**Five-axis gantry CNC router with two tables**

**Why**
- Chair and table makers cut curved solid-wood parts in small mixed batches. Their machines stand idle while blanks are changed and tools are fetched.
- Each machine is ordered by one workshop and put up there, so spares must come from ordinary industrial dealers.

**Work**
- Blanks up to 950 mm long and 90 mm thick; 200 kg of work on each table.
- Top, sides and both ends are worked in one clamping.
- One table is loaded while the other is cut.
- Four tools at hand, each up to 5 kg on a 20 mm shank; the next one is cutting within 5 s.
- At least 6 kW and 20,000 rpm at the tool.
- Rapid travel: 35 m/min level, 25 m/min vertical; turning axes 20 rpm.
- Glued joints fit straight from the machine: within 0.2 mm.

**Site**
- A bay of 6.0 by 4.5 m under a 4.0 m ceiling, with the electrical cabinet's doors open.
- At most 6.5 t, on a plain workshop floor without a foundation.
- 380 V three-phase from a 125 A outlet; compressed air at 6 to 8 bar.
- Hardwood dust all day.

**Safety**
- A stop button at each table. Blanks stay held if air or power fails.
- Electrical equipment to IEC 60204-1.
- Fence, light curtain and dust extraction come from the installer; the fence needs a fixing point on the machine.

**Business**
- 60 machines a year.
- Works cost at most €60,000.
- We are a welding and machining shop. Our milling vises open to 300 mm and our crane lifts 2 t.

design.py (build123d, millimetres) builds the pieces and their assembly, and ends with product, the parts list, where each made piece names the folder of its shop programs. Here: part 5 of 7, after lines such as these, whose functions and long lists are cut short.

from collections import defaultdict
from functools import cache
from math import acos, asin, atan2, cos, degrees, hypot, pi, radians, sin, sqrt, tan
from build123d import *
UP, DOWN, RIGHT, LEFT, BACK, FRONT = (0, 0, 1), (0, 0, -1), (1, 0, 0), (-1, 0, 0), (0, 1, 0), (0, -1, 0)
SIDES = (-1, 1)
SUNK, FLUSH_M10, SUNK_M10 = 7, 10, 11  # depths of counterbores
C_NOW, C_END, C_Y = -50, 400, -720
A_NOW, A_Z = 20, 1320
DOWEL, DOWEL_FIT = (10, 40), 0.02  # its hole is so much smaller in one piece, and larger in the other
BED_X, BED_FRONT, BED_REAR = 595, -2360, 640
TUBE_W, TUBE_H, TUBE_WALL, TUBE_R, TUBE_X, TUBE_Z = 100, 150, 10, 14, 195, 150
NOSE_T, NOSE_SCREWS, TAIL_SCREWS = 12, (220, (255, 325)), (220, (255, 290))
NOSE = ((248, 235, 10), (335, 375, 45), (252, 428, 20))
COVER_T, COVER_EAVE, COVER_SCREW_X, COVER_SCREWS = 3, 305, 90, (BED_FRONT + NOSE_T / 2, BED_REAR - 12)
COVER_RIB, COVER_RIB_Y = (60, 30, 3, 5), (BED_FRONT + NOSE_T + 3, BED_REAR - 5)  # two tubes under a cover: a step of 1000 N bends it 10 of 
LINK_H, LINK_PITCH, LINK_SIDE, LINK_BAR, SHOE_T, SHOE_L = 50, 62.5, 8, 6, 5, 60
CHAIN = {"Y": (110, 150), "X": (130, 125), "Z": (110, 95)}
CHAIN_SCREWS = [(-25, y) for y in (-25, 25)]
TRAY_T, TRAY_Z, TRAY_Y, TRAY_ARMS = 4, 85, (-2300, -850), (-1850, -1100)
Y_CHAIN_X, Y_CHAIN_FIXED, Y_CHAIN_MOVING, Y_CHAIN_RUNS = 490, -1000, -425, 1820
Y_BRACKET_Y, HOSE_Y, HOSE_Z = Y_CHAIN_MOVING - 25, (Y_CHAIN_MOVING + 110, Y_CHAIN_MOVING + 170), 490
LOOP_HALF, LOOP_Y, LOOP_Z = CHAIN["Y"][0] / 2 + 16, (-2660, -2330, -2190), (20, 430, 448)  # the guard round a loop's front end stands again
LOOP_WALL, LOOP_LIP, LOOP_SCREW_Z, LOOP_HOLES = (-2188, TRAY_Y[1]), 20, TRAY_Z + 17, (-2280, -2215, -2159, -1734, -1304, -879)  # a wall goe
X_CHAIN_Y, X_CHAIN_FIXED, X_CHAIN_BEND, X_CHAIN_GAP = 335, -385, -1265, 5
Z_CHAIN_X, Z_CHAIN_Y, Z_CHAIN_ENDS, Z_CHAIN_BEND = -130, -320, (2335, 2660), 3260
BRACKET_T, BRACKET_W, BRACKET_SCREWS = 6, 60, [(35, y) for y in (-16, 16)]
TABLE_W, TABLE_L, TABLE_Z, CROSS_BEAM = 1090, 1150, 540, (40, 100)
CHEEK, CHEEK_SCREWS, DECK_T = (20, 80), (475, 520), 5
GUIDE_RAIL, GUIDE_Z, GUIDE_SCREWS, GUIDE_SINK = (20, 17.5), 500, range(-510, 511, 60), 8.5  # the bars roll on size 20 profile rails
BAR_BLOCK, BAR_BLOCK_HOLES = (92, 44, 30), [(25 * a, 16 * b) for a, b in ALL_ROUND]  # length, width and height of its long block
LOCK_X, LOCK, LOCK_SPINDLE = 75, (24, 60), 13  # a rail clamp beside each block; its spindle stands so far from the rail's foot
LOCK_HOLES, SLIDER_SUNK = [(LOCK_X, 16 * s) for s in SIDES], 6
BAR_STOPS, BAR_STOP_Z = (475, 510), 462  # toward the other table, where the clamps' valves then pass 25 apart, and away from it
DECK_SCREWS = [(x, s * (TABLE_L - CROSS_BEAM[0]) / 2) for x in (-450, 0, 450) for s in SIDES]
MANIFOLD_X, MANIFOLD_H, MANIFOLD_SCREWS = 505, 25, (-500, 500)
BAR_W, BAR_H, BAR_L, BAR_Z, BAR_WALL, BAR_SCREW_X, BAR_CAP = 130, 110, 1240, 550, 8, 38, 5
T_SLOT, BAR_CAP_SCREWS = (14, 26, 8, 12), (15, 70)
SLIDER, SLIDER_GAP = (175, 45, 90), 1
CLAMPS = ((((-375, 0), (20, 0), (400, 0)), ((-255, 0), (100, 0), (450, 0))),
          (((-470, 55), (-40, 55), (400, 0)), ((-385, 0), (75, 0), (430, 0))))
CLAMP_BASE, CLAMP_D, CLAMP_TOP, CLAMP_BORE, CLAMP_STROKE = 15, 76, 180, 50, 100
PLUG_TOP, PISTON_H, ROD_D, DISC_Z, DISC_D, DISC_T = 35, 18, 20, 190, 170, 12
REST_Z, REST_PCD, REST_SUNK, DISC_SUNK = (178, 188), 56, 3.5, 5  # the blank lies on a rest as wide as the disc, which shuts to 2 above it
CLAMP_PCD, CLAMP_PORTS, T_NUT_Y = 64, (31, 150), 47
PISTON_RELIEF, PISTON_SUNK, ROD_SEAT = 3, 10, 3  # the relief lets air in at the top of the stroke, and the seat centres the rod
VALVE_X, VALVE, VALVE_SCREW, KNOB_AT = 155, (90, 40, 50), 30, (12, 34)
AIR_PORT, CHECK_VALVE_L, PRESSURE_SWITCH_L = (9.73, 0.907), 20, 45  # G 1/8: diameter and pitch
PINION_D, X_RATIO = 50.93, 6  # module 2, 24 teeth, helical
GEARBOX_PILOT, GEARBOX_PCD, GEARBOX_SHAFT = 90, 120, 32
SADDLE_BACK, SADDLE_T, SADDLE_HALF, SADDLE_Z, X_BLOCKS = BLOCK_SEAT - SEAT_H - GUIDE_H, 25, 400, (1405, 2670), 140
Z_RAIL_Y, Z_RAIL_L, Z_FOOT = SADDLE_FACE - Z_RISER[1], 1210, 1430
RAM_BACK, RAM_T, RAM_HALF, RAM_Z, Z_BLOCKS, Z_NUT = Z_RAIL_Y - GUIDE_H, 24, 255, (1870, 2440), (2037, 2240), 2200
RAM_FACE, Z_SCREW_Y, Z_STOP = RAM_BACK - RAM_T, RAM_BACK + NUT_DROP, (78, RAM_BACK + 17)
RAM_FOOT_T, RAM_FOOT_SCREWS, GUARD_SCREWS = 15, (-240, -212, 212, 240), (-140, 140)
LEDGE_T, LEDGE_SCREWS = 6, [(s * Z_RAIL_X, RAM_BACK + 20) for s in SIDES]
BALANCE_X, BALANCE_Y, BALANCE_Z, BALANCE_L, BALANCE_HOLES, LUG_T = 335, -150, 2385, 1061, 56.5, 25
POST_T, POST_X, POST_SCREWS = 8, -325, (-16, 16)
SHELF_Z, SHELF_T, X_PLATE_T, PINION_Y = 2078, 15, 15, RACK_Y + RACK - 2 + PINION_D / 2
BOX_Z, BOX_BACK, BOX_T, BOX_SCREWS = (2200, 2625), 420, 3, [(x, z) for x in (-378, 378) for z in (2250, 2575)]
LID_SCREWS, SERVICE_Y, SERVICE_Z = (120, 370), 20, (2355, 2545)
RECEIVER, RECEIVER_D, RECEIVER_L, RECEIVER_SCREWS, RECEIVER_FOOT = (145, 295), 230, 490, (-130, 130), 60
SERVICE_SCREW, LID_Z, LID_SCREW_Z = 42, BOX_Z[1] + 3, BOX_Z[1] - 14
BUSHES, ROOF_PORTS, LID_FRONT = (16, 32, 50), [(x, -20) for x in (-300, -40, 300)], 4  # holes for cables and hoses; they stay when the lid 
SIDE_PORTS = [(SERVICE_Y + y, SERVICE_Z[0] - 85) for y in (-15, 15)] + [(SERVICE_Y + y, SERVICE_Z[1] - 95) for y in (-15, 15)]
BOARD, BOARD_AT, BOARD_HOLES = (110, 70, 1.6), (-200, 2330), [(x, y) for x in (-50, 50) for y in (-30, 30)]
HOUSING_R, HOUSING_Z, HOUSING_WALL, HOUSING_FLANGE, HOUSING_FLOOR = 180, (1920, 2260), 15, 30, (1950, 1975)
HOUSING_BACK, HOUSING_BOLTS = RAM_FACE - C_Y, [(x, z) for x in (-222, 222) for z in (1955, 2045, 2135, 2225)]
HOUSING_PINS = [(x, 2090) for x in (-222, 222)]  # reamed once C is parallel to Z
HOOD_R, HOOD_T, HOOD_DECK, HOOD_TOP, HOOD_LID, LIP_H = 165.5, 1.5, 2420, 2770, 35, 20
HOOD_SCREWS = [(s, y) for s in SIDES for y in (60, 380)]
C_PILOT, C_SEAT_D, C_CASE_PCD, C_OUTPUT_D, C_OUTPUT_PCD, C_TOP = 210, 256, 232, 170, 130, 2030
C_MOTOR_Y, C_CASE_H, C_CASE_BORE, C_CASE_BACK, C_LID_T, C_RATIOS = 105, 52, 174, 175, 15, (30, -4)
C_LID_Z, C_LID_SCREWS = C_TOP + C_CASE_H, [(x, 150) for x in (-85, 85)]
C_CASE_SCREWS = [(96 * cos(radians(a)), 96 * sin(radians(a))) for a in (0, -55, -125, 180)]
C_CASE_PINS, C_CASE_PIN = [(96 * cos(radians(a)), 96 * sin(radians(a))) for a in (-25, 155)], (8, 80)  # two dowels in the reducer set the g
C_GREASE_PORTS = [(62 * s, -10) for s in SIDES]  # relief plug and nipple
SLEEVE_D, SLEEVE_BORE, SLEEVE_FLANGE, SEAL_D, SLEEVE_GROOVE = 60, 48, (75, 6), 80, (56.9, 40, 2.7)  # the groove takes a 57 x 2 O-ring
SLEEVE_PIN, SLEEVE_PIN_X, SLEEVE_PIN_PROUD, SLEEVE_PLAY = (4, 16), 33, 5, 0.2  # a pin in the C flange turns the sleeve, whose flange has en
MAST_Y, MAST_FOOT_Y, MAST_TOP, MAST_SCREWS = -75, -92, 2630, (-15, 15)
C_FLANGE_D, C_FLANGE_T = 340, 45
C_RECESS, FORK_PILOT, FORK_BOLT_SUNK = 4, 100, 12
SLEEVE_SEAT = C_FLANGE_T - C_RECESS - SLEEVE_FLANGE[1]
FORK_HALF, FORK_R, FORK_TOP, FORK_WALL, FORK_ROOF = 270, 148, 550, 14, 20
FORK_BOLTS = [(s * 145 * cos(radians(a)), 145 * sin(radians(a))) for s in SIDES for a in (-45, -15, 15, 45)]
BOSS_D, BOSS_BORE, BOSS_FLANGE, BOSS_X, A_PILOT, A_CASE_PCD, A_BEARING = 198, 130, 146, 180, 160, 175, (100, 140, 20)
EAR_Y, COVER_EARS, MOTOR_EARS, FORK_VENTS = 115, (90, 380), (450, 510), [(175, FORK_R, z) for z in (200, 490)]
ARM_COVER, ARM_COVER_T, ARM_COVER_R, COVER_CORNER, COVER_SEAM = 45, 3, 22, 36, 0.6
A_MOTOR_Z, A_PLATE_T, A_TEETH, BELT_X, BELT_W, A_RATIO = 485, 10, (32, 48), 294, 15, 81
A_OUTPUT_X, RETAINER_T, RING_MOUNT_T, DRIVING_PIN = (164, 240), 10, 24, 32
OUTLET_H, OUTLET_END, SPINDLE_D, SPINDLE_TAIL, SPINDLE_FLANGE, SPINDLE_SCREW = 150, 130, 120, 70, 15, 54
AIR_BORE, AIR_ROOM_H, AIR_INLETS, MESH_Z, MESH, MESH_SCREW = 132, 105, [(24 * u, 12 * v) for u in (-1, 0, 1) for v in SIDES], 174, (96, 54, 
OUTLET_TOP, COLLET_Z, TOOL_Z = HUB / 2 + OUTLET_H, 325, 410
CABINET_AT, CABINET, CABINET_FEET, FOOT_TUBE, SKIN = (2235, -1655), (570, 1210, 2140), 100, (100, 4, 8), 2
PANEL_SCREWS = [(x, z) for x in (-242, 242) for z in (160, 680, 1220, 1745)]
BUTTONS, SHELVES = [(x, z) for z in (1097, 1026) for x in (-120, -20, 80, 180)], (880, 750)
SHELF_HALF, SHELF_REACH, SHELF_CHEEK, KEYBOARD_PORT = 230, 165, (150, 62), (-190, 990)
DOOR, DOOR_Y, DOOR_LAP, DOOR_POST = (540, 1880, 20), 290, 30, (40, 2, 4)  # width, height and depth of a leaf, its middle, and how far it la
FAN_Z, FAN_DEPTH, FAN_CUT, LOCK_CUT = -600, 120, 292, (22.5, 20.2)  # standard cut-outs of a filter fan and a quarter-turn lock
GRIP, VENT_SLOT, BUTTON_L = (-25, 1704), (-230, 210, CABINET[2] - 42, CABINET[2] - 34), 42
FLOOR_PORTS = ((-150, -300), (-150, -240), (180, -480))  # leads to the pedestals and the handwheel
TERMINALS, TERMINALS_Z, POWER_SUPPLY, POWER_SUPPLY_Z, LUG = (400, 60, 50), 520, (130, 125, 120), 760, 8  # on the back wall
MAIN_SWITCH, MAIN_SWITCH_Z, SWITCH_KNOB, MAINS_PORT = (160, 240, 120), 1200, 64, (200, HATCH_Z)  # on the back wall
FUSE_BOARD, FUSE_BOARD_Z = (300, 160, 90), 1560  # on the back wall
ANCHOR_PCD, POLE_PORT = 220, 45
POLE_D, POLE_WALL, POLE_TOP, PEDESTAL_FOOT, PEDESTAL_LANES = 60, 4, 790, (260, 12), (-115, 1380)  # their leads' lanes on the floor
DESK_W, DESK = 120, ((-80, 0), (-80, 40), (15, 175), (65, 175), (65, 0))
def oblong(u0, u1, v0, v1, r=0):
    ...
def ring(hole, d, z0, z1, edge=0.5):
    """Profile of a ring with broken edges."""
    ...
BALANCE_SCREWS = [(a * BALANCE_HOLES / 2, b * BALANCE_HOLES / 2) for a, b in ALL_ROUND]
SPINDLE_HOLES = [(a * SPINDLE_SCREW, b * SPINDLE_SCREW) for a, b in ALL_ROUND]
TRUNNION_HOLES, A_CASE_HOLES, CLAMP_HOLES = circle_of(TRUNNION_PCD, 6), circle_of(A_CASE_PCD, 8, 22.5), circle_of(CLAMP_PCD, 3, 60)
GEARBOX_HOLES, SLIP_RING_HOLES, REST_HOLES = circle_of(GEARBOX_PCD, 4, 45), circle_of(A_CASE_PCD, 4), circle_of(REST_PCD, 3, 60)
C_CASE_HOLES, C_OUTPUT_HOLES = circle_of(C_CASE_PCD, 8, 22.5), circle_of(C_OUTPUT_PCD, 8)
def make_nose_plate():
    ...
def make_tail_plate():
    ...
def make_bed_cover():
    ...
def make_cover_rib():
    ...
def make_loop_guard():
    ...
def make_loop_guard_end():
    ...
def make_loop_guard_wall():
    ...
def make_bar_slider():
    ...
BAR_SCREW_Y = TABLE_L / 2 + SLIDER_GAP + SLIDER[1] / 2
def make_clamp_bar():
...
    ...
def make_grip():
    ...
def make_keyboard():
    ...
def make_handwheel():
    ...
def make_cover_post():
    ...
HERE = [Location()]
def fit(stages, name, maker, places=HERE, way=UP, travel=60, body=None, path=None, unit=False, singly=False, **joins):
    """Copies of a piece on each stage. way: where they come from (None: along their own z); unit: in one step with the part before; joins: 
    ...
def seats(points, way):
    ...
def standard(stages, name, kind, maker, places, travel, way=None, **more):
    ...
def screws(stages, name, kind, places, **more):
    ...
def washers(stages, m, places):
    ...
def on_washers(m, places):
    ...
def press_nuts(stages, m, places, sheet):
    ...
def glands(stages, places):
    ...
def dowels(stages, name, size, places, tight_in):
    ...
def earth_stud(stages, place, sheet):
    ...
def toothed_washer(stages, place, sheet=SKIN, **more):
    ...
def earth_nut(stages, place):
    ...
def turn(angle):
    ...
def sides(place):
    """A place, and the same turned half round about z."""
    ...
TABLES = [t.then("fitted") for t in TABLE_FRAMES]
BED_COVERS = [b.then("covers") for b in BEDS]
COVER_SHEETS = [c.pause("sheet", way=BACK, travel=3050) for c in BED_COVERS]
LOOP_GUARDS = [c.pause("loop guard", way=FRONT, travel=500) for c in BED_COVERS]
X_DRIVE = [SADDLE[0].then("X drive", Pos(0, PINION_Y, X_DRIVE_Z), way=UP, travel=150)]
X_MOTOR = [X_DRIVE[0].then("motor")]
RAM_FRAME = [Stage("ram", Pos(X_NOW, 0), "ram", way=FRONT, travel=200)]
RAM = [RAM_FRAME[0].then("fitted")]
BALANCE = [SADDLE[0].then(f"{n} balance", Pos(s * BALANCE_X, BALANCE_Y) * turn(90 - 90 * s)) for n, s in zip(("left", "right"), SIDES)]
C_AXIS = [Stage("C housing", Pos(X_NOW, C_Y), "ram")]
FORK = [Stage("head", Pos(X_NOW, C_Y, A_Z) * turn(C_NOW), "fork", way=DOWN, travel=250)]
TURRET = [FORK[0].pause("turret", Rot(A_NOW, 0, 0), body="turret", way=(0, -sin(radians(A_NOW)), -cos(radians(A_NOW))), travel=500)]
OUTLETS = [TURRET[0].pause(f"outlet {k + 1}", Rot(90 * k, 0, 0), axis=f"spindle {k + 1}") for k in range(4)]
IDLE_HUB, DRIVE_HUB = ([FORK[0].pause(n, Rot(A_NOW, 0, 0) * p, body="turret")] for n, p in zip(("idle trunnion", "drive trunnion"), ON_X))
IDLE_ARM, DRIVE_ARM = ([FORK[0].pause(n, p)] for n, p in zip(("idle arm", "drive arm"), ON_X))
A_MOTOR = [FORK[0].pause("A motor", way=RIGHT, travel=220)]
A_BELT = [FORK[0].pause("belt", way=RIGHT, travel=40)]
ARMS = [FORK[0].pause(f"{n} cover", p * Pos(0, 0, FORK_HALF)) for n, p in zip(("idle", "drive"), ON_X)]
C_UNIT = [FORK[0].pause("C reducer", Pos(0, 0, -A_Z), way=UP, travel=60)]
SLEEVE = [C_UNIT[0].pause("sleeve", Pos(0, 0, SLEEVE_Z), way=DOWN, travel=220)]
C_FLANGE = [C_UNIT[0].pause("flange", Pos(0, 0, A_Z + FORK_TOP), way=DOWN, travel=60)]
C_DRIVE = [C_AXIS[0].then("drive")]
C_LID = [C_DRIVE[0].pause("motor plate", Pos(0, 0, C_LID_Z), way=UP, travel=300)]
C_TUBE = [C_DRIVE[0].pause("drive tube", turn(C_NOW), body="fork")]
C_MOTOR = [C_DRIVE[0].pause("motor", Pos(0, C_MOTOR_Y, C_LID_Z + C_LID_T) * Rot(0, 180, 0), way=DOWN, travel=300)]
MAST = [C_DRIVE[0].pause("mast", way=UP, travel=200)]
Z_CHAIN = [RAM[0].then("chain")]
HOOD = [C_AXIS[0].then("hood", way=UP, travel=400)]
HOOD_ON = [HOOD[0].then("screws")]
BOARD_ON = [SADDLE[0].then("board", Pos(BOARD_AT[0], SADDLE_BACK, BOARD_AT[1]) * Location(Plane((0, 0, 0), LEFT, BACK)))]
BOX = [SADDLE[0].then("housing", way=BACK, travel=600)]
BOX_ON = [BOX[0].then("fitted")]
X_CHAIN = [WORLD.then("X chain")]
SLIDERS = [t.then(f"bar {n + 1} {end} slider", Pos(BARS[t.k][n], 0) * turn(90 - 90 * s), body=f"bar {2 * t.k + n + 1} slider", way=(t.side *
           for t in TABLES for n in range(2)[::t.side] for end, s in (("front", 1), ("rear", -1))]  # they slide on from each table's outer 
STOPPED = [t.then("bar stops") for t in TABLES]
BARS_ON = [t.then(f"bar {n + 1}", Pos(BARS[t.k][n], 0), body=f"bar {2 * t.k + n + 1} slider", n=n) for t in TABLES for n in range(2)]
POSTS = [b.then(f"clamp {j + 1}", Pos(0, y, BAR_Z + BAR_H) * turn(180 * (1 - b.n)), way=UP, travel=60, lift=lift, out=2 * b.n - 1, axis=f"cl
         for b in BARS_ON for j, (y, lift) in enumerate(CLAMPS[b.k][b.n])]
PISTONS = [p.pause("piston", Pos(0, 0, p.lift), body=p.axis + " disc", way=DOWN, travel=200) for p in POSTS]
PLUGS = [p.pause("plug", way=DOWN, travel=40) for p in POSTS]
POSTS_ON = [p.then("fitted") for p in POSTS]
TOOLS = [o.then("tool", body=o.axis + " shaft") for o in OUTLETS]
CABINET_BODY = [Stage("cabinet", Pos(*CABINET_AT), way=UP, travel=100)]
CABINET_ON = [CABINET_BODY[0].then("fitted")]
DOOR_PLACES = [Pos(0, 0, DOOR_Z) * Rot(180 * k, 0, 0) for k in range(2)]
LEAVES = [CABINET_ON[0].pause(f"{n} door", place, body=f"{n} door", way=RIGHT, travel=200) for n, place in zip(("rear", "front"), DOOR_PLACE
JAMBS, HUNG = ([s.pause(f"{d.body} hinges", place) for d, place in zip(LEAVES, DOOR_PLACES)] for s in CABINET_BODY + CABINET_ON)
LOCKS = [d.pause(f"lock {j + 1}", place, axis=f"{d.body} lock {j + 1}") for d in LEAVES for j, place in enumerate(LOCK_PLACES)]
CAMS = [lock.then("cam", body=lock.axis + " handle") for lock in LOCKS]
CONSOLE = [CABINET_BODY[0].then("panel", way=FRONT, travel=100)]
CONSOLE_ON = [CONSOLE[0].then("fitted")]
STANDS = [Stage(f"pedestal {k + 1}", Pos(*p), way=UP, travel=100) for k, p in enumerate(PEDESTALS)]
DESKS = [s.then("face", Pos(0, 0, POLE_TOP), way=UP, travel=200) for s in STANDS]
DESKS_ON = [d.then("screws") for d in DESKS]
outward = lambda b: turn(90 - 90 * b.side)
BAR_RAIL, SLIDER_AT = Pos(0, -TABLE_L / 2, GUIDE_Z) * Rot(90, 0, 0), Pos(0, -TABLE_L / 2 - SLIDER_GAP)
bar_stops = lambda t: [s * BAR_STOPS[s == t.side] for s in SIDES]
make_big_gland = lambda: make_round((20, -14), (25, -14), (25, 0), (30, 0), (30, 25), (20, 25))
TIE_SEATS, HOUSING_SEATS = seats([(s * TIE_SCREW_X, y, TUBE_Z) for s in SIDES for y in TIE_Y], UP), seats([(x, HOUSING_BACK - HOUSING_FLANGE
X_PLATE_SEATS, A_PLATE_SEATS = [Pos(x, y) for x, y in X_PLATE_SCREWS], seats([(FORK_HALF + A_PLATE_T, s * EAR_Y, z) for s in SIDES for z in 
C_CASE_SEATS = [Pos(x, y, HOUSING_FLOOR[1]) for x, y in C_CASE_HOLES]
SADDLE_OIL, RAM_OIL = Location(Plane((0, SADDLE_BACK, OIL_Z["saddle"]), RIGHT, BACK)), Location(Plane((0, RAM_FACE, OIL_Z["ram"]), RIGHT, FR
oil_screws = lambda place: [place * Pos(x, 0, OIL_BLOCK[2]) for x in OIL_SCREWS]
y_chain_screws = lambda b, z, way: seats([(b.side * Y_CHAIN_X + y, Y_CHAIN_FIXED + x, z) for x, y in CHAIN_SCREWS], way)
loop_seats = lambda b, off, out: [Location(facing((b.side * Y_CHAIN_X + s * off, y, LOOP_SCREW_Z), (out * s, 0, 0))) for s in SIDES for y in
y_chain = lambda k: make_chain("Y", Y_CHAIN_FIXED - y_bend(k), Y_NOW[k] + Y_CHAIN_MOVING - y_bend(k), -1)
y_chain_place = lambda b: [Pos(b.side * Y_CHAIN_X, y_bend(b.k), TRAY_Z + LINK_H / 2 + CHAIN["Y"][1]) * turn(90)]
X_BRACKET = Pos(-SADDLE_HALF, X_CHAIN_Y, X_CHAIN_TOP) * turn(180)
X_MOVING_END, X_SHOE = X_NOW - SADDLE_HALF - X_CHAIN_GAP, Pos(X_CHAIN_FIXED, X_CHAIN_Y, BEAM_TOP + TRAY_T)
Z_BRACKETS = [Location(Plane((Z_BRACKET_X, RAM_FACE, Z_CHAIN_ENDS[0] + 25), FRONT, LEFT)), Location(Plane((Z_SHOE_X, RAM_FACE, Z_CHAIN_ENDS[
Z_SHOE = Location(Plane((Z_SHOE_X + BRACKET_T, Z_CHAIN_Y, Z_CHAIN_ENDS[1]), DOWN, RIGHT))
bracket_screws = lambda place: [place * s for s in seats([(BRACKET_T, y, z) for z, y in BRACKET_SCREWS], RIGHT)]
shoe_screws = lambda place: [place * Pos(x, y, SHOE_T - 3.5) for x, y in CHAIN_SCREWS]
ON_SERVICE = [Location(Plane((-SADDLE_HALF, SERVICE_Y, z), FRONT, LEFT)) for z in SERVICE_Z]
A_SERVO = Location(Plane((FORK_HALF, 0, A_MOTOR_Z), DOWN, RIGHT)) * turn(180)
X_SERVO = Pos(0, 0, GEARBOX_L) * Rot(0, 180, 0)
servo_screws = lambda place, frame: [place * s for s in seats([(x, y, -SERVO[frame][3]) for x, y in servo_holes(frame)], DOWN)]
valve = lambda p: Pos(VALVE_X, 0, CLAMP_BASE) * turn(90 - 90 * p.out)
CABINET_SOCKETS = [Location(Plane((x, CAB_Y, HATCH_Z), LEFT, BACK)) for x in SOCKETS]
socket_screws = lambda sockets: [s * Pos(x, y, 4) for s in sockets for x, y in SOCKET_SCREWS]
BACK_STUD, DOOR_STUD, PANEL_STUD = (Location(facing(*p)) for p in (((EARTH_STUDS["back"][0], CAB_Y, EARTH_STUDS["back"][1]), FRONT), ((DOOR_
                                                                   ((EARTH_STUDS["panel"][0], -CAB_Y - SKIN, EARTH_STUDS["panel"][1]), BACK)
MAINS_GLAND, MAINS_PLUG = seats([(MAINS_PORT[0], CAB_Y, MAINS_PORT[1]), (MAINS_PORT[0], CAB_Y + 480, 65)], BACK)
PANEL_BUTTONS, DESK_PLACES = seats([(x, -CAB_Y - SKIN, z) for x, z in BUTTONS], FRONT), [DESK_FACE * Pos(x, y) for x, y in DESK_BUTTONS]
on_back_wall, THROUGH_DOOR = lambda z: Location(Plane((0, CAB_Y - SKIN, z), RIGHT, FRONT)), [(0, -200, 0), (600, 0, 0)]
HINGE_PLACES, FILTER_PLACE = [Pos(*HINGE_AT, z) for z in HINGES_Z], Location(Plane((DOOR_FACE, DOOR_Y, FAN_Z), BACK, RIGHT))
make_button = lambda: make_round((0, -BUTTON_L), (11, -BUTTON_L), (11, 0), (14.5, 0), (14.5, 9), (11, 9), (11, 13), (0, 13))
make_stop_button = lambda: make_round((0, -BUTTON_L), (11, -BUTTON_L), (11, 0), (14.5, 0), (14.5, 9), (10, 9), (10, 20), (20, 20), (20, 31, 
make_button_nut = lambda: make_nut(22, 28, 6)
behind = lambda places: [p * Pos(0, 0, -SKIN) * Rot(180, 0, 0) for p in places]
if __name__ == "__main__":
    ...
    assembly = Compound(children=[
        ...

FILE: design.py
        *screws(TABLES, "Cover screw", "ISO7380 M6x12", seats([(x, y, TABLE_Z + DECK_T) for x, y in DECK_SCREWS], UP)),  # Cover screw
        *fit(TABLES, "Air manifold", make_manifold, [Pos(s * MANIFOLD_X, 0, TABLE_Z + DECK_T) for s in SIDES]),  # Air manifold
        *screws(TABLES, "Manifold screw", "ISO4762 M5x30", seats([(s * MANIFOLD_X, y, TABLE_Z + DECK_T + MANIFOLD_H) for s in SIDES for y in MANIFOLD_SCREWS], UP)),  # Manifold screw
        *fit(TABLES, "Pressure switch", lambda: make_air_part(16, PRESSURE_SWITCH_L), lambda t: seats([(-t.side * MANIFOLD_X, HOSE_Y[0], TABLE_Z + DECK_T)], DOWN), None, 20),  # Pressure switch
        *fit(BED_COVERS, "Nose plate", make_nose_plate, [Pos(0, BED_FRONT)], FRONT),  # Nose plate
        *screws(BED_COVERS, "Nose screw", "ISO4762 M8x20", seats([(s * NOSE_SCREWS[0], BED_FRONT + SUNK, z) for s in SIDES for z in NOSE_SCREWS[1]], FRONT)),  # Nose screw
        *fit(COVER_SHEETS, "Bed cover", make_bed_cover),  # Bed cover
        *fit(COVER_SHEETS, "Cover rib", make_cover_rib, [Pos(s * TUBE_X, 0, NOSE[2][1] - COVER_RIB[1] / 2) for s in SIDES], DOWN, weld="Bed cover"),  # Cover rib
        *screws(BED_COVERS, "Cover screw", "ISO7380 M6x12", seats([(s * COVER_SCREW_X, y, NOSE[2][1] + COVER_T) for s in SIDES for y in COVER_SCREWS], UP)),  # Cover screw
        *fit(BED_COVERS, "Tail plate", make_tail_plate, [Pos(0, BED_REAR)], UP, 220),  # Tail plate
        *screws(BED_COVERS, "Nose screw", "ISO4762 M8x20", seats([(s * TAIL_SCREWS[0], BED_REAR + 6, z) for s in SIDES for z in TAIL_SCREWS[1]], BACK)),  # Nose screw
        *fit(BED_COVERS[:1], "Left table chain", lambda: y_chain(0), y_chain_place, FRONT, 1500),  # Left table chain
        *fit(BED_COVERS[1:], "Right table chain", lambda: y_chain(1), y_chain_place, FRONT, 1500),  # Right table chain
        *screws(BED_COVERS, "Bracket screw", "ISO7380 M6x16", lambda b: y_chain_screws(b, TRAY_Z + LINK_BAR, UP), path=lambda p: [(0, 0, 64), (0, 100, 0), (300 if p.position.X > 0 else -300, 0, 0)]),  # Bracket screw
        *fit(LOOP_GUARDS, "Loop guard", make_loop_guard, lambda b: [Pos(b.side * Y_CHAIN_X, 0)]),  # Loop guard
        *fit(LOOP_GUARDS, "Loop guard end", make_loop_guard_end, lambda b: [Pos(b.side * Y_CHAIN_X, LOOP_Y[0])], FRONT, weld="Loop guard"),  # Loop guard end
        *fit(BED_COVERS, "Loop guard wall", make_loop_guard_wall, lambda b: [Pos(b.side * (Y_CHAIN_X + LOOP_HALF), sum(LOOP_WALL) / 2) * outward(b)], lambda b: (b.side, 0, 0)),  # Loop guard wall
        *screws(BED_COVERS, "Cover screw", "ISO7380 M6x12", lambda b: loop_seats(b, LOOP_HALF + COVER_T, 1)),  # Cover screw
        *fit(X_DRIVE, "X gearbox", make_gearbox_case),  # X gearbox
        *fit(X_DRIVE, "X gearbox output", lambda: make_round((0, -55), (GEARBOX_SHAFT / 2, -55), (GEARBOX_SHAFT / 2, 10), (40, 10), (40, 75), (0, 75)), body="x pinion", unit=True),  # X gearbox output
        *fit(X_DRIVE, "X gearbox input", lambda: make_round((0, 75.08), (30, 75.08), (30, 140), (20, 140), (20, 158), (11, 158), (11, 109), (0, 109)), body="x rotor", unit=True),  # X gearbox input
        *fit(X_DRIVE, "X motor plate", make_x_motor_plate, [Pos(0, 0, -X_PLATE_T)], DOWN, 100),  # X motor plate
        *screws(X_DRIVE, "Block screw", "ISO4762 M10x30", seats([(x, y, -X_PLATE_T) for x, y in GEARBOX_HOLES], DOWN)),  # Block screw
        *fit(X_DRIVE, "Pinion", lambda: make_round((GEARBOX_SHAFT / 2, -55), (PINION_D / 2, -55), (PINION_D / 2, -29), (31, -29), (31, -7), (GEARBOX_SHAFT / 2, -7)), way=DOWN, body="x pinion", clamp="X gearbox output"),  # Pinion
        *washers(X_MOTOR, 10, X_PLATE_SEATS),  # Washer M10
        *screws(X_MOTOR, "Block screw", "ISO4762 M10x30", on_washers(10, X_PLATE_SEATS)),  # Block screw
        *fit(X_MOTOR, "X servo", lambda: make_servo("X", 130), [X_SERVO], travel=80),  # X servo
        *fit(X_MOTOR, "X rotor", lambda: make_rotor("X", 130), [X_SERVO], body="x rotor", unit=True, clamp="X gearbox input"),  # X rotor
        *screws(X_MOTOR, "Flange screw", "ISO4762 M8x30", servo_screws(X_SERVO, 130)),  # Flange screw
        *fit(RAM_FRAME, "Ram plate", make_ram_plate),  # Ram plate
        *fit(RAM_FRAME, "Ram rib", make_ram_rib, [Pos(s * Z_STOP[0], 0) for s in SIDES], BACK),  # Ram rib
        *screws(RAM_FRAME, "Block screw", "ISO4762 M10x30", seats([(x, RAM_FACE + SUNK_M10, z) for x, z in RIB_HOLES], FRONT)),  # Block screw
        *screws(RAM, "Block screw", "ISO4762 M10x30", seats([(x, RAM_FACE + SUNK_M10, z) for x, z in RAM_SCREWS], FRONT)),  # Block screw
        *fit(RAM, "Ram foot", make_ram_foot, way=DOWN),  # Ram foot
        *screws(RAM, "Cheek screw", "ISO4762 M10x25", seats([(x, RAM_BACK - RAM_T / 2, RAM_Z[0] - RAM_FOOT_T + FLUSH_M10) for x in RAM_FOOT_SCREWS], DOWN)),  # Cheek screw
        *fit(RAM, "Ram guard", make_ram_guard, way=FRONT),  # Ram guard
        *screws(RAM, "Cover screw", "ISO7380 M6x12", seats([(x, RAM_BACK - RAM_T / 2, RAM_Z[1] + 2) for x in GUARD_SCREWS], UP)),  # Cover screw
        *fit(RAM, "Oil distributor", make_oil_block, [RAM_OIL], None, 20),  # Oil distributor
        *screws(RAM, "Distributor screw", "ISO4762 M5x25", oil_screws(RAM_OIL)),  # Distributor screw
        *fit(RAM, "Bellows", make_bellows, way=DOWN, travel=600, glue="Ram plate"),  # Bellows
        *fit(RAM, "Ledge spacer", lambda: make_round(*ring(6.6, 14, SADDLE_Z[0], Z_FOOT)), [Pos(x, y) for x, y in LEDGE_SCREWS], DOWN, body="saddle"),  # Ledge spacer
        *fit(RAM, "Bellows ledge", make_bellows_ledge, way=DOWN, body="saddle", glue="Bellows"),  # Bellows ledge
        *screws(RAM, "Ledge screw", "ISO4762 M6x45", seats([(x, y, SADDLE_Z[0] - LEDGE_T) for x, y in LEDGE_SCREWS], DOWN), body="saddle"),  # Ledge screw
        *fit(BALANCE, "Floating joint", make_floating_joint, [Pos(0, 0, RAM_Z[0])], body="ram"),  # Floating joint
        *screws(BALANCE, "Joint screw", "ISO4762 M16x35", seats([(0, 0, RAM_Z[0] - RAM_FOOT_T)], DOWN), body="ram"),  # Joint screw
        *fit(BALANCE, "Balance cylinder", make_balance_barrel, [Pos(0, 0, BALANCE_Z)], travel=500),  # Balance cylinder
        *fit(BALANCE, "Balance rod", make_balance_rod, body="ram", unit=True),  # Balance rod
        *screws(BALANCE, "Bearing screw", "ISO4762 M8x40", seats([(x, y, BALANCE_Z - LUG_T) for x, y in BALANCE_SCREWS], DOWN)),  # Bearing screw
        *fit(BALANCE, "Silencer", lambda: make_round((0, -9), (8.33, -9), (8.33, 0), (12, 0), (12, 12), (18, 12), (18, 90, 6), (0, 90)), seats([(37.5, 0, BALANCE_Z + BALANCE_L - 20)], RIGHT), None, 15),  # Silencer
        *fit(C_AXIS, "C housing", make_c_housing, way=FRONT),  # C housing
        *washers(C_AXIS, 12, HOUSING_SEATS),  # Washer M12
        *screws(C_AXIS, "Housing bolt", "ISO4762 M12x50", on_washers(12, HOUSING_SEATS)),  # Housing bolt
        *dowels(C_AXIS, "Frame dowel", DOWEL, seats([(x, HOUSING_BACK + DOWEL[1] / 2, z) for x, z in HOUSING_PINS], FRONT), "Ram plate"),  # Frame dowel
        *fit(FORK, "Fork", make_fork),  # Fork
        *fit(FORK, "Filter vent", make_filter_vent, seats(FORK_VENTS, BACK), None, 15),  # Filter vent
        *fit(TURRET, "Turret hub", make_turret_hub),  # Turret hub
        *fit(OUTLETS, "Turret outlet", make_turret_outlet),  # Turret outlet
        *fit(OUTLETS, "Air mesh", make_air_mesh, [Location(MESH_FACE)], None, 10),  # Air mesh
        *screws(OUTLETS, "Panel screw", "ISO7380 M4x8", [Location(MESH_FACE) * Pos(s * MESH_SCREW, 0, MESH[2]) for s in SIDES]),  # Panel screw
        *fit(OUTLETS, "Spindle", make_spindle_case, travel=200),  # Spindle
        *fit(OUTLETS, "Spindle shaft", make_spindle_shaft, body="{axis} shaft", unit=True),  # Spindle shaft
        *screws(OUTLETS, "Spindle screw", "ISO4762 M8x180", seats([(x, y, OUTLET_TOP + SPINDLE_FLANGE) for x, y in SPINDLE_HOLES], UP)),  # Spindle screw
        *fit(IDLE_HUB, "Idle trunnion", make_idle_trunnion, travel=200),  # Idle trunnion
        *fit(IDLE_HUB, "A bearing outer", lambda: make_bearing_ring(*A_BEARING, True), [Pos(0, 0, BOSS_X - 1 - A_BEARING[2])], travel=120, body="fork"),  # A bearing outer
        *fit(IDLE_HUB, "A bearing inner", lambda: make_bearing_ring(*A_BEARING, False), [Pos(0, 0, BOSS_X - 1 - A_BEARING[2])], unit=True),  # A bearing inner
        *fit(IDLE_HUB, "Retaining cap", make_retaining_cap, travel=100),  # Retaining cap
        *screws(IDLE_HUB, "Idle trunnion screw", "ISO4762 M8x130", seats([(x, y, BOSS_X - 1 + RETAINER_T) for x, y in TRUNNION_HOLES], UP)),  # Idle trunnion screw
        *fit(IDLE_HUB, "Driving pin", lambda: make_pin(6, 18), [Pos(0, DRIVING_PIN, BOSS_X - 1)], press="Retaining cap"),  # Driving pin
        *fit(IDLE_ARM, "Slip ring mount", make_slip_ring_mount, travel=100),  # Slip ring mount
        *fit(IDLE_ARM, "Slip ring", make_slip_ring_stator, travel=100),  # Slip ring
        *fit(IDLE_ARM, "Slip ring rotor", make_slip_ring_rotor, [turn(-A_NOW)], body="turret", unit=True),  # Slip ring rotor
        *screws(IDLE_ARM, "Ledge screw", "ISO4762 M6x45", seats([(x, y, SLIP_RING_X + 6) for x, y in SLIP_RING_HOLES], UP)),  # Ledge screw
        *fit(DRIVE_HUB, "Drive trunnion", make_drive_trunnion, travel=200),  # Drive trunnion
        *fit(DRIVE_ARM, "A reducer", make_a_reducer_case, travel=120),  # A reducer
        *fit(DRIVE_ARM, "A reducer output", make_a_reducer_output, [turn(A_NOW)], body="turret", unit=True),  # A reducer output
        *fit(DRIVE_ARM, "A reducer input", lambda: make_round((0, 180), (24, 180), (24, 225), (15, 225), (15, BELT_X - 10), (9.5, BELT_X - 10), (9.5, BELT_X + 9), (0, BELT_X + 9)), body="a input", unit=True),  # A reducer input
        *screws(DRIVE_ARM, "Bearing screw", "ISO4762 M8x40", seats([(x, y, BOSS_X + 20) for x, y in A_CASE_HOLES], UP)),  # Bearing screw
        *screws(DRIVE_ARM, "Drive trunnion screw", "ISO4762 M10x180", [turn(A_NOW) * Pos(x, y, A_OUTPUT_X[1]) for x, y in TRUNNION_HOLES], body="turret"),  # Drive trunnion screw
        *fit(DRIVE_ARM, "Reducer pulley", lambda: make_pulley(A_TEETH[1], False), [Pos(0, 0, BELT_X)], body="a input", clamp="A reducer input"),  # Reducer pulley
        *fit(A_MOTOR, "A motor plate", make_a_motor_plate),  # A motor plate
        *fit(A_MOTOR, "A servo", lambda: make_servo("A", 80), [A_SERVO], LEFT),  # A servo
        *fit(A_MOTOR, "A rotor", lambda: make_rotor("A", 80), [A_SERVO], body="a rotor", unit=True),  # A rotor
        *screws(A_MOTOR, "Guide screw", "ISO4762 M6x16", servo_screws(A_SERVO, 80)),  # Guide screw
        *washers(FORK, 6, A_PLATE_SEATS),  # Washer M6
        *screws(FORK, "Motor plate screw", "ISO4762 M6x25", on_washers(6, A_PLATE_SEATS)),  # Motor plate screw
        *fit(A_BELT, "A belt", make_belt, way=RIGHT),  # A belt
        *fit(A_BELT, "Motor pulley", lambda: make_pulley(A_TEETH[0], True), seats([(BELT_X, 0, A_MOTOR_Z)], RIGHT), path=[(0, 0, -250), (40, 0, 0)], body="a rotor", clamp="A rotor"),  # Motor pulley
        *fit(ARMS, "Cover post", make_cover_post, [Pos(s * EAR_Y, z) for s in SIDES for z in COVER_EARS], travel=15),  # Cover post
        *fit(ARMS, "Arm cover", make_arm_cover),  # Arm cover
        *screws(ARMS, "Hood screw", "ISO7380 M5x10", [Pos(s * EAR_Y, z, ARM_COVER) for s in SIDES for z in COVER_EARS]),  # Hood screw
        *fit(C_UNIT, "C reducer", make_c_reducer_case, [turn(-C_NOW)], body="ram"),  # C reducer
        *fit(C_UNIT, "C reducer output", make_c_reducer_output, unit=True),  # C reducer output
        *fit(C_UNIT, "C centre gear", lambda: make_round((30.1, 1990), (50, 1990), (50, 2010), (45, 2010), (45, 2040), (83.8, 2040), (83.8, 2060), (30.1, 2060)), body="c centre gear", unit=True),  # C centre gear
        *fit(SLEEVE, "Cable sleeve", make_cable_sleeve),  # Cable sleeve
        *standard(SLEEVE, "Sleeve ring", "ORING 57x2", lambda: make_o_ring(57, 2), [Pos(0, 0, SLEEVE_GROOVE[1])], 170),  # Sleeve ring
        *fit(C_FLANGE, "C flange", make_c_flange),  # C flange
        *dowels(C_FLANGE, "Sleeve pin", SLEEVE_PIN, [Pos(SLEEVE_PIN_X, 0, SLEEVE_SEAT + SLEEVE_PIN_PROUD - SLEEVE_PIN[1])], "C flange"),  # Sleeve pin
        *screws(C_UNIT, "Fork screw", "ISO4762 M10x50", seats([(x, y, A_Z + FORK_TOP + SUNK_M10) for x, y in C_OUTPUT_HOLES], DOWN)),  # Fork screw
        *screws(FORK, "Fork screw", "ISO4762 M10x50", seats([(x, y, FORK_TOP + C_FLANGE_T - FORK_BOLT_SUNK) for x, y in FORK_BOLTS], UP)),  # Fork screw
        *washers(C_DRIVE, 10, C_CASE_SEATS),  # Washer M10
        *screws(C_DRIVE, "C reducer screw", "ISO4762 M10x45", on_washers(10, C_CASE_SEATS)),  # C reducer screw

        *dowels(C_DRIVE, "Gear case dowel", C_CASE_PIN, [Pos(x, y, C_LID_Z + C_LID_T - C_CASE_PIN[1]) for x, y in C_CASE_PINS], "C reducer"),  # Gear case dowel
        *fit(C_DRIVE, "C gear case", make_c_gear_case, [Pos(0, 0, C_TOP)], travel=300),  # C gear case
        *fit(C_LID, "C motor plate", make_c_motor_plate),  # C motor plate
        *fit(C_LID, "Sleeve seal", lambda: make_round((SLEEVE_D / 2 - 0.3, 2), (36, 6), (36, 0), (SEAL_D / 2 + 0.1, 0), (SEAL_D / 2 + 0.1, 8), (SLEEVE_D / 2 + 2, 8), (SLEEVE_D / 2 - 0.3, 4)), way=DOWN, travel=20, press="C motor plate"),  # Sleeve seal
        *fit(C_LID, "Relief plug", lambda: make_round((0, -5.5), (3, -5.5), (3, 0), (4.5, 0), (4.5, 7, 1), (0, 7)), [Pos(*C_GREASE_PORTS[0], C_LID_T)], travel=10),  # Relief plug
        *fit(C_LID, "Grease nipple", make_grease_nipple, [Pos(*C_GREASE_PORTS[1], C_LID_T)], travel=10),  # Grease nipple
        *screws(C_DRIVE, "Gear case screw", "ISO4762 M6x80", seats([(x, y, C_LID_Z + C_LID_T) for x, y in C_CASE_SCREWS], UP)),  # Gear case screw
        *screws(C_DRIVE, "Rack screw", "ISO4762 M6x30", seats([(x, y, C_LID_Z + C_LID_T) for x, y in C_LID_SCREWS], UP)),  # Rack screw
        *fit(C_TUBE, "Drive tube", make_drive_tube),  # Drive tube
        *standard(C_TUBE, "Set screw", "ISO4026 M5x5", lambda: make_round(*ring(0, 5, -5, 0)), [Pos(0, 0, SLEEVE_Z) * p for p in SLEEVE_SCREW_SEATS], 10),  # Set screw
        *fit(C_MOTOR, "C servo", lambda: make_servo("C", 130)),  # C servo
        *fit(C_MOTOR, "C rotor", lambda: make_rotor("C", 130), body="c rotor", unit=True),  # C rotor
        *fit(C_MOTOR, "C input gear", lambda: make_round(*ring(22, 41.6, 18, 57)), body="c rotor", clamp="C rotor"),  # C input gear
        *screws(C_DRIVE, "Cap screw", "ISO4762 M8x25", servo_screws(Pos(0, C_MOTOR_Y, C_LID_Z + C_LID_T) * Rot(0, 180, 0), 130)),  # Cap screw
        *fit(C_DRIVE, "C slip ring", make_c_slip_ring_stator),  # C slip ring
        *fit(C_DRIVE, "C slip ring rotor", make_c_slip_ring_rotor, body="fork", unit=True, clamp="Drive tube"),  # C slip ring rotor
        *fit(MAST, "Cable mast", make_cable_mast),  # Cable mast
        *fit(MAST, "Cable grip", make_big_gland, [Pos(0, 0, MAST_TOP)], travel=20),  # Cable grip
        *fit(MAST, "Grip nut", lambda: make_nut(50, 58, 7), seats([(0, 0, MAST_TOP - 4)], DOWN), DOWN, 20),  # Grip nut
        *screws(C_DRIVE, "Guide screw", "ISO4762 M6x16", seats([(x, MAST_FOOT_Y, C_LID_Z + C_LID_T + 4) for x in MAST_SCREWS], UP)),  # Guide screw
        *fit(Z_CHAIN, "Chain post", make_chain_post, way=FRONT, body="saddle"),  # Chain post
        *screws(Z_CHAIN, "Nose screw", "ISO4762 M8x20", seats([(POST_X + x, RAM_FACE, BALANCE_Z - LUG_T / 2) for x in POST_SCREWS], FRONT), body="saddle"),  # Nose screw
        *fit(Z_CHAIN, "Z chain bracket", make_z_chain_bracket, Z_BRACKETS[:1], FRONT),  # Z chain bracket
        *screws(Z_CHAIN, "Bracket screw", "ISO7380 M6x16", bracket_screws(Z_BRACKETS[0])),  # Bracket screw
        *fit(Z_CHAIN, "Z chain bracket", make_z_chain_bracket, Z_BRACKETS[1:], FRONT, body="saddle"),  # Z chain bracket
        *screws(Z_CHAIN, "Cover screw", "ISO7380 M6x12", bracket_screws(Z_BRACKETS[1]), body="saddle"),  # Cover screw
        *fit(Z_CHAIN, "Z chain shoe", lambda: make_chain_shoe("Z"), [Z_SHOE], RIGHT, 30, "saddle"),  # Z chain shoe
        *screws(Z_CHAIN, "Shoe screw", "ISO7380 M6x8", shoe_screws(Z_SHOE), body="saddle"),  # Shoe screw
        *fit(Z_CHAIN, "Z chain", lambda: make_chain("Z", Z_CHAIN_BEND - Z_CHAIN_ENDS[1], Z_CHAIN_BEND - Z_CHAIN_ENDS[0], 1), [Pos(Z_CHAIN_X - CHAIN["Z"][1], Z_CHAIN_Y, Z_CHAIN_BEND) * Rot(0, 90, 0)], UP, 400),  # Z chain
        *screws(Z_CHAIN, "Cover screw", "ISO7380 M6x12", seats([(Z_CHAIN_X + LINK_H / 2 - LINK_BAR, Z_CHAIN_Y + y, Z_CHAIN_ENDS[0] - x) for x, y in CHAIN_SCREWS], LEFT)),  # Cover screw
        *fit(HOOD, "Hood skirt", make_hood_skirt),  # Hood skirt
        *fit(HOOD, "Hood deck", make_hood_deck, weld="Hood skirt"),  # Hood deck
        *fit(HOOD, "Hood shell", make_hood_shell, weld="Hood deck"),  # Hood shell
        *fit(HOOD, "Hood lid", make_hood_lid, [Pos(0, 0, HOOD_TOP) * Rot(180, 0, 0)], weld="Hood shell"),  # Hood lid
        *screws(HOOD_ON, "Hood screw", "ISO7380 M5x10", [seats([(s * (HOOD_R + HOOD_T), y, HOUSING_Z[1] + LIP_H / 2)], (s, 0, 0))[0] for s, y in HOOD_SCREWS]),  # Hood screw
        *fit(BOARD_ON, "Board spacer", lambda: make_round(*ring(3.2, 6, 0, 8, 0.2)), [Pos(x, y) for x, y in BOARD_HOLES], travel=20),  # Board spacer
        *fit(BOARD_ON, "Switch board", make_switch_board, [Pos(0, 0, 8)], travel=20),  # Switch board
        *screws(BOARD_ON, "Board screw", "ISO4762 M3x16", [Pos(x, y, 8 + BOARD[2]) for x, y in BOARD_HOLES]),  # Board screw
        *fit(BOX, "Drive housing", make_drive_housing),  # Drive housing
        *fit(BOX, "Drive housing floor", make_drive_housing_floor, way=DOWN, weld="Drive housing"),  # Drive housing floor
        *fit(BOX, "Drive housing roof", make_drive_housing_roof, weld="Drive housing"),  # Drive housing roof
        *press_nuts(BOX, 5, [p * Pos(s * SERVICE_SCREW, 0, -BOX_T) * Rot(180, 0, 0) for p in ON_SERVICE for s in SIDES] + [seats([(s * (SADDLE_HALF - BOX_T), y, LID_SCREW_Z)], (-s, 0, 0))[0] for s in SIDES for y in LID_SCREWS], "Drive housing"),  # Press nut M5
        *press_nuts(BOX, 6, seats([(BOX_T - SADDLE_HALF, X_CHAIN_Y + y, X_CHAIN_TOP + z) for z, y in BRACKET_SCREWS], RIGHT), "Drive housing"),  # Press nut M6
        *fit(BOX, "Air receiver", make_receiver, [Pos(*RECEIVER, BOX_Z[0] + BOX_T)], travel=450),  # Air receiver
        *screws(BOX, "Cover screw", "ISO7380 M6x12", seats([(RECEIVER[0] + x, RECEIVER[1] + s * RECEIVER_FOOT, BOX_Z[0]) for x in RECEIVER_SCREWS for s in SIDES], DOWN)),  # Cover screw
        *screws(BOX_ON, "Cover screw", "ISO7380 M6x12", seats([(x, SADDLE_BACK + BOX_T, z) for x, z in BOX_SCREWS], BACK)),  # Cover screw
        *fit(BOX_ON, "Small bush", lambda: make_bush(BUSHES[0]), seats([(-SADDLE_HALF, y, z) for y, z in SIDE_PORTS], LEFT), None, 10, snap="Drive housing"),  # Small bush
        *fit(BOX_ON, "Air regulator", make_regulator, ON_SERVICE[:1], LEFT),  # Air regulator
        *fit(BOX_ON, "Lubricator", make_lubricator, ON_SERVICE[1:], LEFT),  # Lubricator
        *screws(BOX_ON, "Hood screw", "ISO7380 M5x10", [p * Pos(s * SERVICE_SCREW, 0, 3) for p in ON_SERVICE for s in SIDES]),  # Hood screw
        *fit(BOX_ON, "Drive housing lid", make_drive_housing_lid),  # Drive housing lid
        *screws(BOX_ON, "Hood screw", "ISO7380 M5x10", [seats([(s * (SADDLE_HALF + 2), y, LID_SCREW_Z)], (s, 0, 0))[0] for s in SIDES for y in LID_SCREWS]),  # Hood screw
        *fit(BOX_ON, "Large bush", lambda: make_bush(BUSHES[1]), [Pos(x, y, BOX_Z[1]) for x, y in ROOF_PORTS], travel=10, snap="Drive housing roof"),  # Large bush
        *fit(BOX_ON, "X chain bracket", make_x_chain_bracket, [X_BRACKET], LEFT),  # X chain bracket
        *screws(BOX_ON, "Bracket screw", "ISO7380 M6x16", bracket_screws(X_BRACKET)),  # Bracket screw
        *fit(X_CHAIN, "X chain shoe", lambda: make_chain_shoe("X"), [X_SHOE]),  # X chain shoe
        *screws(X_CHAIN, "Bracket screw", "ISO7380 M6x16", shoe_screws(X_SHOE)),  # Bracket screw
        *fit(X_CHAIN, "X chain", lambda: make_chain("X", X_CHAIN_FIXED - X_CHAIN_BEND, X_MOVING_END - X_CHAIN_BEND, 1), [Pos(X_CHAIN_BEND, X_CHAIN_Y, X_CHAIN_TOP - LINK_H / 2 - CHAIN["X"][1])], LEFT, 200, "saddle"),  # X chain
        *screws(X_CHAIN, "Cover screw", "ISO7380 M6x12", seats([(X_MOVING_END + x, X_CHAIN_Y + y, X_CHAIN_TOP - LINK_BAR) for x, y in CHAIN_SCREWS], DOWN), body="saddle", path=[(0, 0, -100), (0, 300, 0)]),  # Cover screw
        *fit(SLIDERS, "Bar slider", make_bar_slider, [SLIDER_AT]),  # Bar slider
        *fit(SLIDERS, "Bar block", make_bar_block, [BAR_RAIL], BACK),  # Bar block
        *fit(SLIDERS, "Rail clamp", make_rail_clamp, [BAR_RAIL], BACK),  # Rail clamp
        *fit(SLIDERS, "Lock screw", make_lock_screw, [BAR_RAIL * Location(Plane((LOCK_X, GUIDE_RAIL[0] / 2, LOCK_SPINDLE), UP, BACK))], unit=True),  # Lock screw
        *screws(SLIDERS, "Slider screw", "ISO4762 M5x16", [SLIDER_AT * p for p in seats([(x, SLIDER_SUNK - SLIDER[1], GUIDE_Z + z) for x, z in BAR_BLOCK_HOLES + LOCK_HOLES], FRONT)]),  # Slider screw
        *screws(STOPPED, "Bar stop", "ISO4762 M6x10", lambda t: [seats([(x, s * TABLE_L / 2, BAR_STOP_Z)], (0, s, 0))[0] for x in bar_stops(t) for s in SIDES]),  # Bar stop
        *fit(BARS_ON, "Clamp bar", make_clamp_bar, [Pos(0, 0, BAR_Z)]),  # Clamp bar
        *screws(BARS_ON, "Cap screw", "ISO4762 M8x25", seats([(a * BAR_SCREW_X, b * BAR_SCREW_Y, BAR_Z + BAR_WALL) for a in SIDES for b in SIDES], UP), path=[(0, 0, BAR_H + 30)]),  # Cap screw
        *fit(BARS_ON, "T-nut", make_t_nut, lambda b: [Pos(0, y + s * T_NUT_Y, BAR_Z + BAR_H) for y, _ in CLAMPS[b.k][b.n] for s in SIDES], BACK, 1200, singly=True),  # T-nut
        *fit(BARS_ON, "Bar cap", make_bar_cap, sides(Pos(0, -BAR_L / 2, BAR_Z)), travel=90),  # Bar cap
        *screws(BARS_ON, "Bar cap screw", "ISO7380 M5x16", [p for z in BAR_CAP_SCREWS for p in sides(seats([(0, -BAR_L / 2 - BAR_CAP, BAR_Z + z)], FRONT)[0])]),  # Bar cap screw
        *fit(POSTS, "Clamp body", make_clamp_body),  # Clamp body
        *fit(POSTS, "Rod seal", lambda: make_o_ring(19.5, 3), [Pos(0, 0, CLAMP_TOP - 22)], travel=30),  # Rod seal
        *fit(POSTS, "Rod bush", lambda: make_round(*ring(ROD_D, 25.06, CLAMP_TOP - 20, CLAMP_TOP)), travel=30, press="Clamp body"),  # Rod bush
        *fit(PISTONS, "Clamp rod", make_clamp_rod),  # Clamp rod
        *fit(PISTONS, "Clamp piston", make_clamp_piston, way=DOWN),  # Clamp piston
        *fit(PISTONS, "Bonded seal", lambda: make_round(*oblong(4.35, 7, -1, 0)), [Pos(0, 0, PLUG_TOP + PISTON_SUNK)], DOWN, 15),  # Bonded seal
        *screws(PISTONS, "Nose screw", "ISO4762 M8x20", seats([(0, 0, PLUG_TOP + PISTON_SUNK - 1)], DOWN)),  # Nose screw
        *fit(PISTONS, "Piston seal", lambda: make_o_ring(45, 3), [Pos(0, 0, PLUG_TOP + (PISTON_H - PISTON_RELIEF) / 2)], DOWN, 20),  # Piston seal
        *fit(PLUGS, "Clamp plug", make_clamp_plug),  # Clamp plug
        *fit(PLUGS, "Piston seal", lambda: make_o_ring(45, 3), [Pos(0, 0, CLAMP_BASE + 7.5)], travel=20),  # Piston seal
        *fit(POSTS, "Clamp base", make_clamp_base, way=DOWN),  # Clamp base
        *screws(POSTS, "Body screw", "ISO4762 M6x20", seats([(x, y, SUNK) for x, y in CLAMP_HOLES], DOWN)),  # Body screw
        *fit(POSTS, "Air fitting", lambda: make_round((1, -4), (2.5, -4), (2.5, 0), (5, 0), (5, 16), (3, 16), (3, 4), (1, 4)), seats([(CLAMP_D / 2, 0, z) for z in CLAMP_PORTS], RIGHT), RIGHT, 10),  # Air fitting
        *fit(POSTS, "Hand valve", make_hand_valve, lambda p: [valve(p)]),  # Hand valve
        *fit(POSTS, "Check valve", lambda: make_air_part(14, CHECK_VALVE_L), [Pos(VALVE_X, 0, CLAMP_BASE + VALVE[2])], travel=15),  # Check valve
        *fit(POSTS, "Valve knob", lambda: make_round((0, -12), (4, -12), (4, 5), (15, 5), (15, 20, 5), (0, 20)), lambda p: [valve(p) * seats([(KNOB_AT[0], -VALVE[1] / 2, KNOB_AT[1])], FRONT)[0]], None, 20),  # Valve knob
        *screws(POSTS, "Valve screw", "ISO4762 M5x60", seats([(VALVE_X + s * VALVE_SCREW, 0, CLAMP_BASE + VALVE[2]) for s in SIDES], UP)),  # Valve screw
        *screws(POSTS_ON, "Flange screw", "ISO4762 M8x30", seats([(0, s * T_NUT_Y, CLAMP_BASE) for s in SIDES], UP)),  # Flange screw
        *fit(POSTS_ON, "Clamp rest", make_clamp_rest, travel=80),  # Clamp rest
        *screws(POSTS_ON, "Rest screw", "ISO7380 M5x12", [Pos(x, y, REST_Z[1] - REST_SUNK) for x, y in REST_HOLES]),  # Rest screw
        *fit(POSTS_ON, "Clamp disc", make_clamp_disc, lambda p: [Pos(0, 0, p.lift)], body="{axis} disc"),  # Clamp disc
        *screws(POSTS_ON, "Button screw", "ISO7380 M8x20", lambda p: [Pos(0, 0, DISC_Z + DISC_T - DISC_SUNK + p.lift)], body="{axis} disc"),  # Button screw
        *fit(TOOLS[2:3], "Disc cutter", make_disc_cutter, travel=45, clamp="Spindle shaft"),  # Disc cutter
        *fit(TOOLS[:2] + TOOLS[3:], "Router bit", make_router_bit, travel=45, clamp="Spindle shaft"),  # Router bit
        *fit(CABINET_BODY, "Cabinet floor", make_cabinet_floor),  # Cabinet floor
        *fit(CABINET_BODY, "Cabinet foot", make_cabinet_foot, [Pos(a * (CAB_X - 50), b * (CAB_Y - 50)) for a in SIDES for b in SIDES], DOWN, weld="Cabinet floor"),  # Cabinet foot
        *fit(CABINET_BODY, "Cabinet side", make_cabinet_side, [turn(180)], LEFT, weld="Cabinet floor"),  # Cabinet side
        *fit(CABINET_BODY, "Cabinet door frame", make_cabinet_door_frame, way=RIGHT, weld="Cabinet floor"),  # Cabinet door frame
        *fit(JAMBS, "Frame hinge", make_frame_hinge, HINGE_PLACES, RIGHT, weld="Cabinet door frame"),  # Frame hinge
        *fit(CABINET_BODY, "Door post", make_door_post, [Pos(CAB_X - SKIN - DOOR_POST[0] / 2, 0)], LEFT, weld="Cabinet floor, Cabinet door frame"),  # Door post
        *fit(CABINET_BODY, "Cabinet front", make_cabinet_front, way=FRONT, weld="Cabinet floor, Cabinet side, Cabinet door frame"),  # Cabinet front
        *press_nuts(CABINET_BODY, 4, seats([(x, SKIN - CAB_Y, z) for x, z in PANEL_SCREWS], BACK), "Cabinet front"),  # Press nut M4
        *fit(CABINET_BODY, "Cabinet back", make_cabinet_back, way=BACK, weld="Cabinet floor, Cabinet side, Cabinet door frame"),  # Cabinet back
        *press_nuts(CABINET_BODY, 4, seats([(x, CAB_Y - SKIN, z) for x, z in SOCKET_NUTS], FRONT), "Cabinet back"),  # Press nut M4
        *earth_stud(CABINET_BODY, BACK_STUD, "Cabinet back"),  # Earth stud
        *fit(CABINET_BODY, "Cabinet roof", make_cabinet_roof, weld="Cabinet side, Cabinet door frame, Cabinet front, Cabinet back"),  # Cabinet roof
        *fit(CONSOLE, "Operator panel", make_operator_panel),  # Operator panel
        *fit(CONSOLE, "Keyboard shelf", make_keyboard_shelf, [Pos(0, -CAB_Y - SKIN, z) for z in SHELVES], FRONT, weld="Operator panel"),  # Keyboard shelf
        *fit(CONSOLE, "Shelf bracket", make_shelf_bracket, [Pos(0, -CAB_Y - SKIN, z + SKIN) for z in SHELVES] + [Pos(0, -CAB_Y - SKIN, SHELVES[0]) * Rot(0, 180, 0)], way=RIGHT, travel=500, weld="Operator panel, Keyboard shelf"),  # Shelf bracket
        *earth_stud(CONSOLE, PANEL_STUD, "Operator panel"),  # Earth stud
        *toothed_washer(CONSOLE, PANEL_STUD),  # Toothed washer
        *earth_nut(CONSOLE, PANEL_STUD),  # Earth nut
        *fit(CONSOLE, "Panel bush", lambda: make_bush(BUSHES[0], SKIN), seats([(KEYBOARD_PORT[0], -CAB_Y - SKIN, KEYBOARD_PORT[1])], FRONT), None, 10, snap="Operator panel"),  # Panel bush
        *fit(CONSOLE, "Screen", make_screen, [Pos(0, -CAB_Y)], BACK),  # Screen
        *screws(CONSOLE, "Panel screw", "ISO7380 M4x8", seats([(x, -CAB_Y - SKIN, z) for x, z in SCREEN_SCREWS], FRONT)),  # Panel screw
        *fit(CONSOLE, "Stop button", make_stop_button, PANEL_BUTTONS[:1], None),  # Stop button
        *fit(CONSOLE, "Push button", make_button, PANEL_BUTTONS[1:-1], None),  # Push button
        *fit(CONSOLE, "Start button", make_button, PANEL_BUTTONS[-1:], None),  # Start button
        *fit(CONSOLE, "Button nut", make_button_nut, behind(PANEL_BUTTONS), None, 45),  # Button nut
        *screws(CONSOLE_ON, "Panel screw", "ISO7380 M4x8", seats([(x, -CAB_Y - SKIN, z) for x, z in PANEL_SCREWS], FRONT)),  # Panel screw
        *fit(CABINET_ON, "Trunk socket", make_socket, CABINET_SOCKETS, None),  # Trunk socket
        *screws(CABINET_ON, "Panel screw", "ISO7380 M4x8", socket_screws(CABINET_SOCKETS)),  # Panel screw
        *glands(CABINET_ON, seats([(x, y, CABINET_FEET) for x, y in FLOOR_PORTS], DOWN)),  # Cable gland
        *fit(CABINET_ON, "Mains gland", make_big_gland, [MAINS_GLAND], None, 20),  # Mains gland
        *fit(CABINET_ON, "Grip nut", lambda: make_nut(50, 58, 7), behind([MAINS_GLAND]), path=THROUGH_DOOR),  # Grip nut
        *toothed_washer(CABINET_ON, BACK_STUD),  # Toothed washer
        *earth_nut(CABINET_ON, BACK_STUD),  # Earth nut
        *fit(CABINET_ON, "Fuse board", lambda: make_wall_unit(*FUSE_BOARD), [on_back_wall(FUSE_BOARD_Z)], path=THROUGH_DOOR),  # Fuse board
        *fit(CABINET_ON, "Main switch", lambda: make_wall_unit(*MAIN_SWITCH, SWITCH_KNOB), [on_back_wall(MAIN_SWITCH_Z)], path=THROUGH_DOOR),  # Main switch
        *fit(CABINET_ON, "Terminal strip", lambda: make_wall_unit(*TERMINALS), [on_back_wall(TERMINALS_Z)], path=THROUGH_DOOR),  # Terminal strip
        *fit(CABINET_ON, "Power supply", lambda: make_wall_unit(*POWER_SUPPLY), [on_back_wall(POWER_SUPPLY_Z)], path=THROUGH_DOOR),  # Power supply
        *screws(CABINET_ON, "Panel screw", "ISO7380 M4x8", seats([(x, CAB_Y, z) for x, z in WALL_SCREWS], BACK)),  # Panel screw
        *fit(CABINET_ON, "Recessed grip", make_grip, [Location(Plane((-CAB_X, *GRIP), FRONT, LEFT))], LEFT, snap="Cabinet side"),  # Recessed grip
        *fit(CABINET_ON, "Vent mat", make_vent_mat, way=BACK, travel=30, glue="Cabinet front"),  # Vent mat
        *fit(CABINET_ON, "Door seal", make_door_seal, DOOR_PLACES, RIGHT, glue="Cabinet door frame"),  # Door seal
        *fit(LEAVES, "Cabinet door", make_cabinet_door, way=RIGHT),  # Cabinet door
        *fit(LEAVES, "Leaf hinge", make_leaf_hinge, HINGE_PLACES, BACK, weld="Cabinet door"),  # Leaf hinge
        *earth_stud(LEAVES, DOOR_STUD, "Cabinet door"),  # Earth stud
        *toothed_washer(LEAVES, DOOR_STUD),  # Toothed washer
        *earth_nut(LEAVES, DOOR_STUD),  # Earth nut
        *fit(LEAVES[:1], "Filter fan", lambda: make_door_filter(FAN_DEPTH), [FILTER_PLACE], None, FAN_DEPTH + 10, snap="Cabinet door"),  # Filter fan
        *fit(LEAVES[1:], "Outlet filter", lambda: make_door_filter(0), [FILTER_PLACE], None, snap="Cabinet door"),  # Outlet filter
        *fit(LOCKS, "Door lock", make_door_lock),  # Door lock
        *fit(LOCKS, "Lock handle", make_lock_handle, body="{axis} handle", unit=True),  # Lock handle
        *fit(LOCKS, "Door lock nut", make_button_nut, behind(HERE), None, 30),  # Door lock nut
        *fit(HUNG, "Hinge pin", make_hinge_pin, HINGE_PLACES, travel=100, press="Frame hinge"),  # Hinge pin
        *fit(CAMS, "Lock cam", make_lock_cam, way=DOWN, travel=15),  # Lock cam
        *screws(CAMS, "Cam screw", "ISO4762 M6x10", seats([(0, 0, CAM_Z - 3)], DOWN)),  # Cam screw
        *fit(CONSOLE_ON, "Keyboard", make_keyboard, [Pos(0, -CAB_Y - SKIN, SHELVES[0] + SKIN)], travel=40, rests="Keyboard shelf"),  # Keyboard
        *fit(CONSOLE_ON, "Handwheel", make_handwheel, [Pos(130, -CAB_Y - 115, SHELVES[1] + SKIN) * turn(90)], travel=40, rests="Keyboard shelf"),  # Handwheel
        *fit(CABINET_ON, "Mains plug", lambda: make_round((0, 0), (32, 0), (32, 40), (52, 70), (52, 170), (65, 170), (65, 205), (41, 205), (41, 270), (0, 270)), [MAINS_PLUG]),  # Mains plug
        *fit(STANDS, "Pedestal foot", make_pedestal_foot),  # Pedestal foot
        *fit(STANDS, "Pedestal pole", make_pedestal_pole, weld="Pedestal foot"),  # Pedestal pole
        *fit(STANDS, "Pedestal head", make_pedestal_head, [Pos(0, 0, POLE_TOP)], weld="Pedestal pole"),  # Pedestal head
        *fit(STANDS, "Pedestal cleat", make_pedestal_cleat, [Pos(0, 0, POLE_TOP) * c for c in DESK_CLEATS], weld="Pedestal head"),  # Pedestal cleat
        *fit(STANDS, "Pedestal side", make_pedestal_side, [Pos(s * (DESK_W + SKIN) / 2, 0, POLE_TOP) for s in SIDES], travel=200, weld="Pedestal head"),  # Pedestal side
        *glands(STANDS, seats([(0, POLE_D / 2, POLE_PORT)], BACK)),  # Cable gland
        *fit(DESKS, "Pedestal face", make_pedestal_face),  # Pedestal face
        *fit(DESKS, "Stop button", make_stop_button, DESK_PLACES[:1], None),  # Stop button
        *fit(DESKS, "Start button", make_button, DESK_PLACES[1:2], None),  # Start button
        *fit(DESKS, "Push button", make_button, DESK_PLACES[2:], None),  # Push button
        *fit(DESKS, "Button nut", make_button_nut, behind(DESK_PLACES), None, 42),  # Button nut
        *screws(DESKS_ON, "Panel screw", "ISO7380 M4x8", [c * p for c in DESK_CLEATS for p in seats([(x, -SKIN, CLEAT[2] / 2) for x in DESK_SCREWS], FRONT)]),  # Panel screw
    ])

    STEEL, SHEET, SHAFT_STEEL, ALLOY, CAST = "mild steel S235", "steel DC01", "steel C45", "aluminium 6061-T6", "aluminium A356"
    WHITE, RED, BLACK, GREY, BRIGHT, SATIN = "#e4e5e6 paint", "#e0110e paint", "#161618 paint", "#77787a paint", "steel", "aluminium"
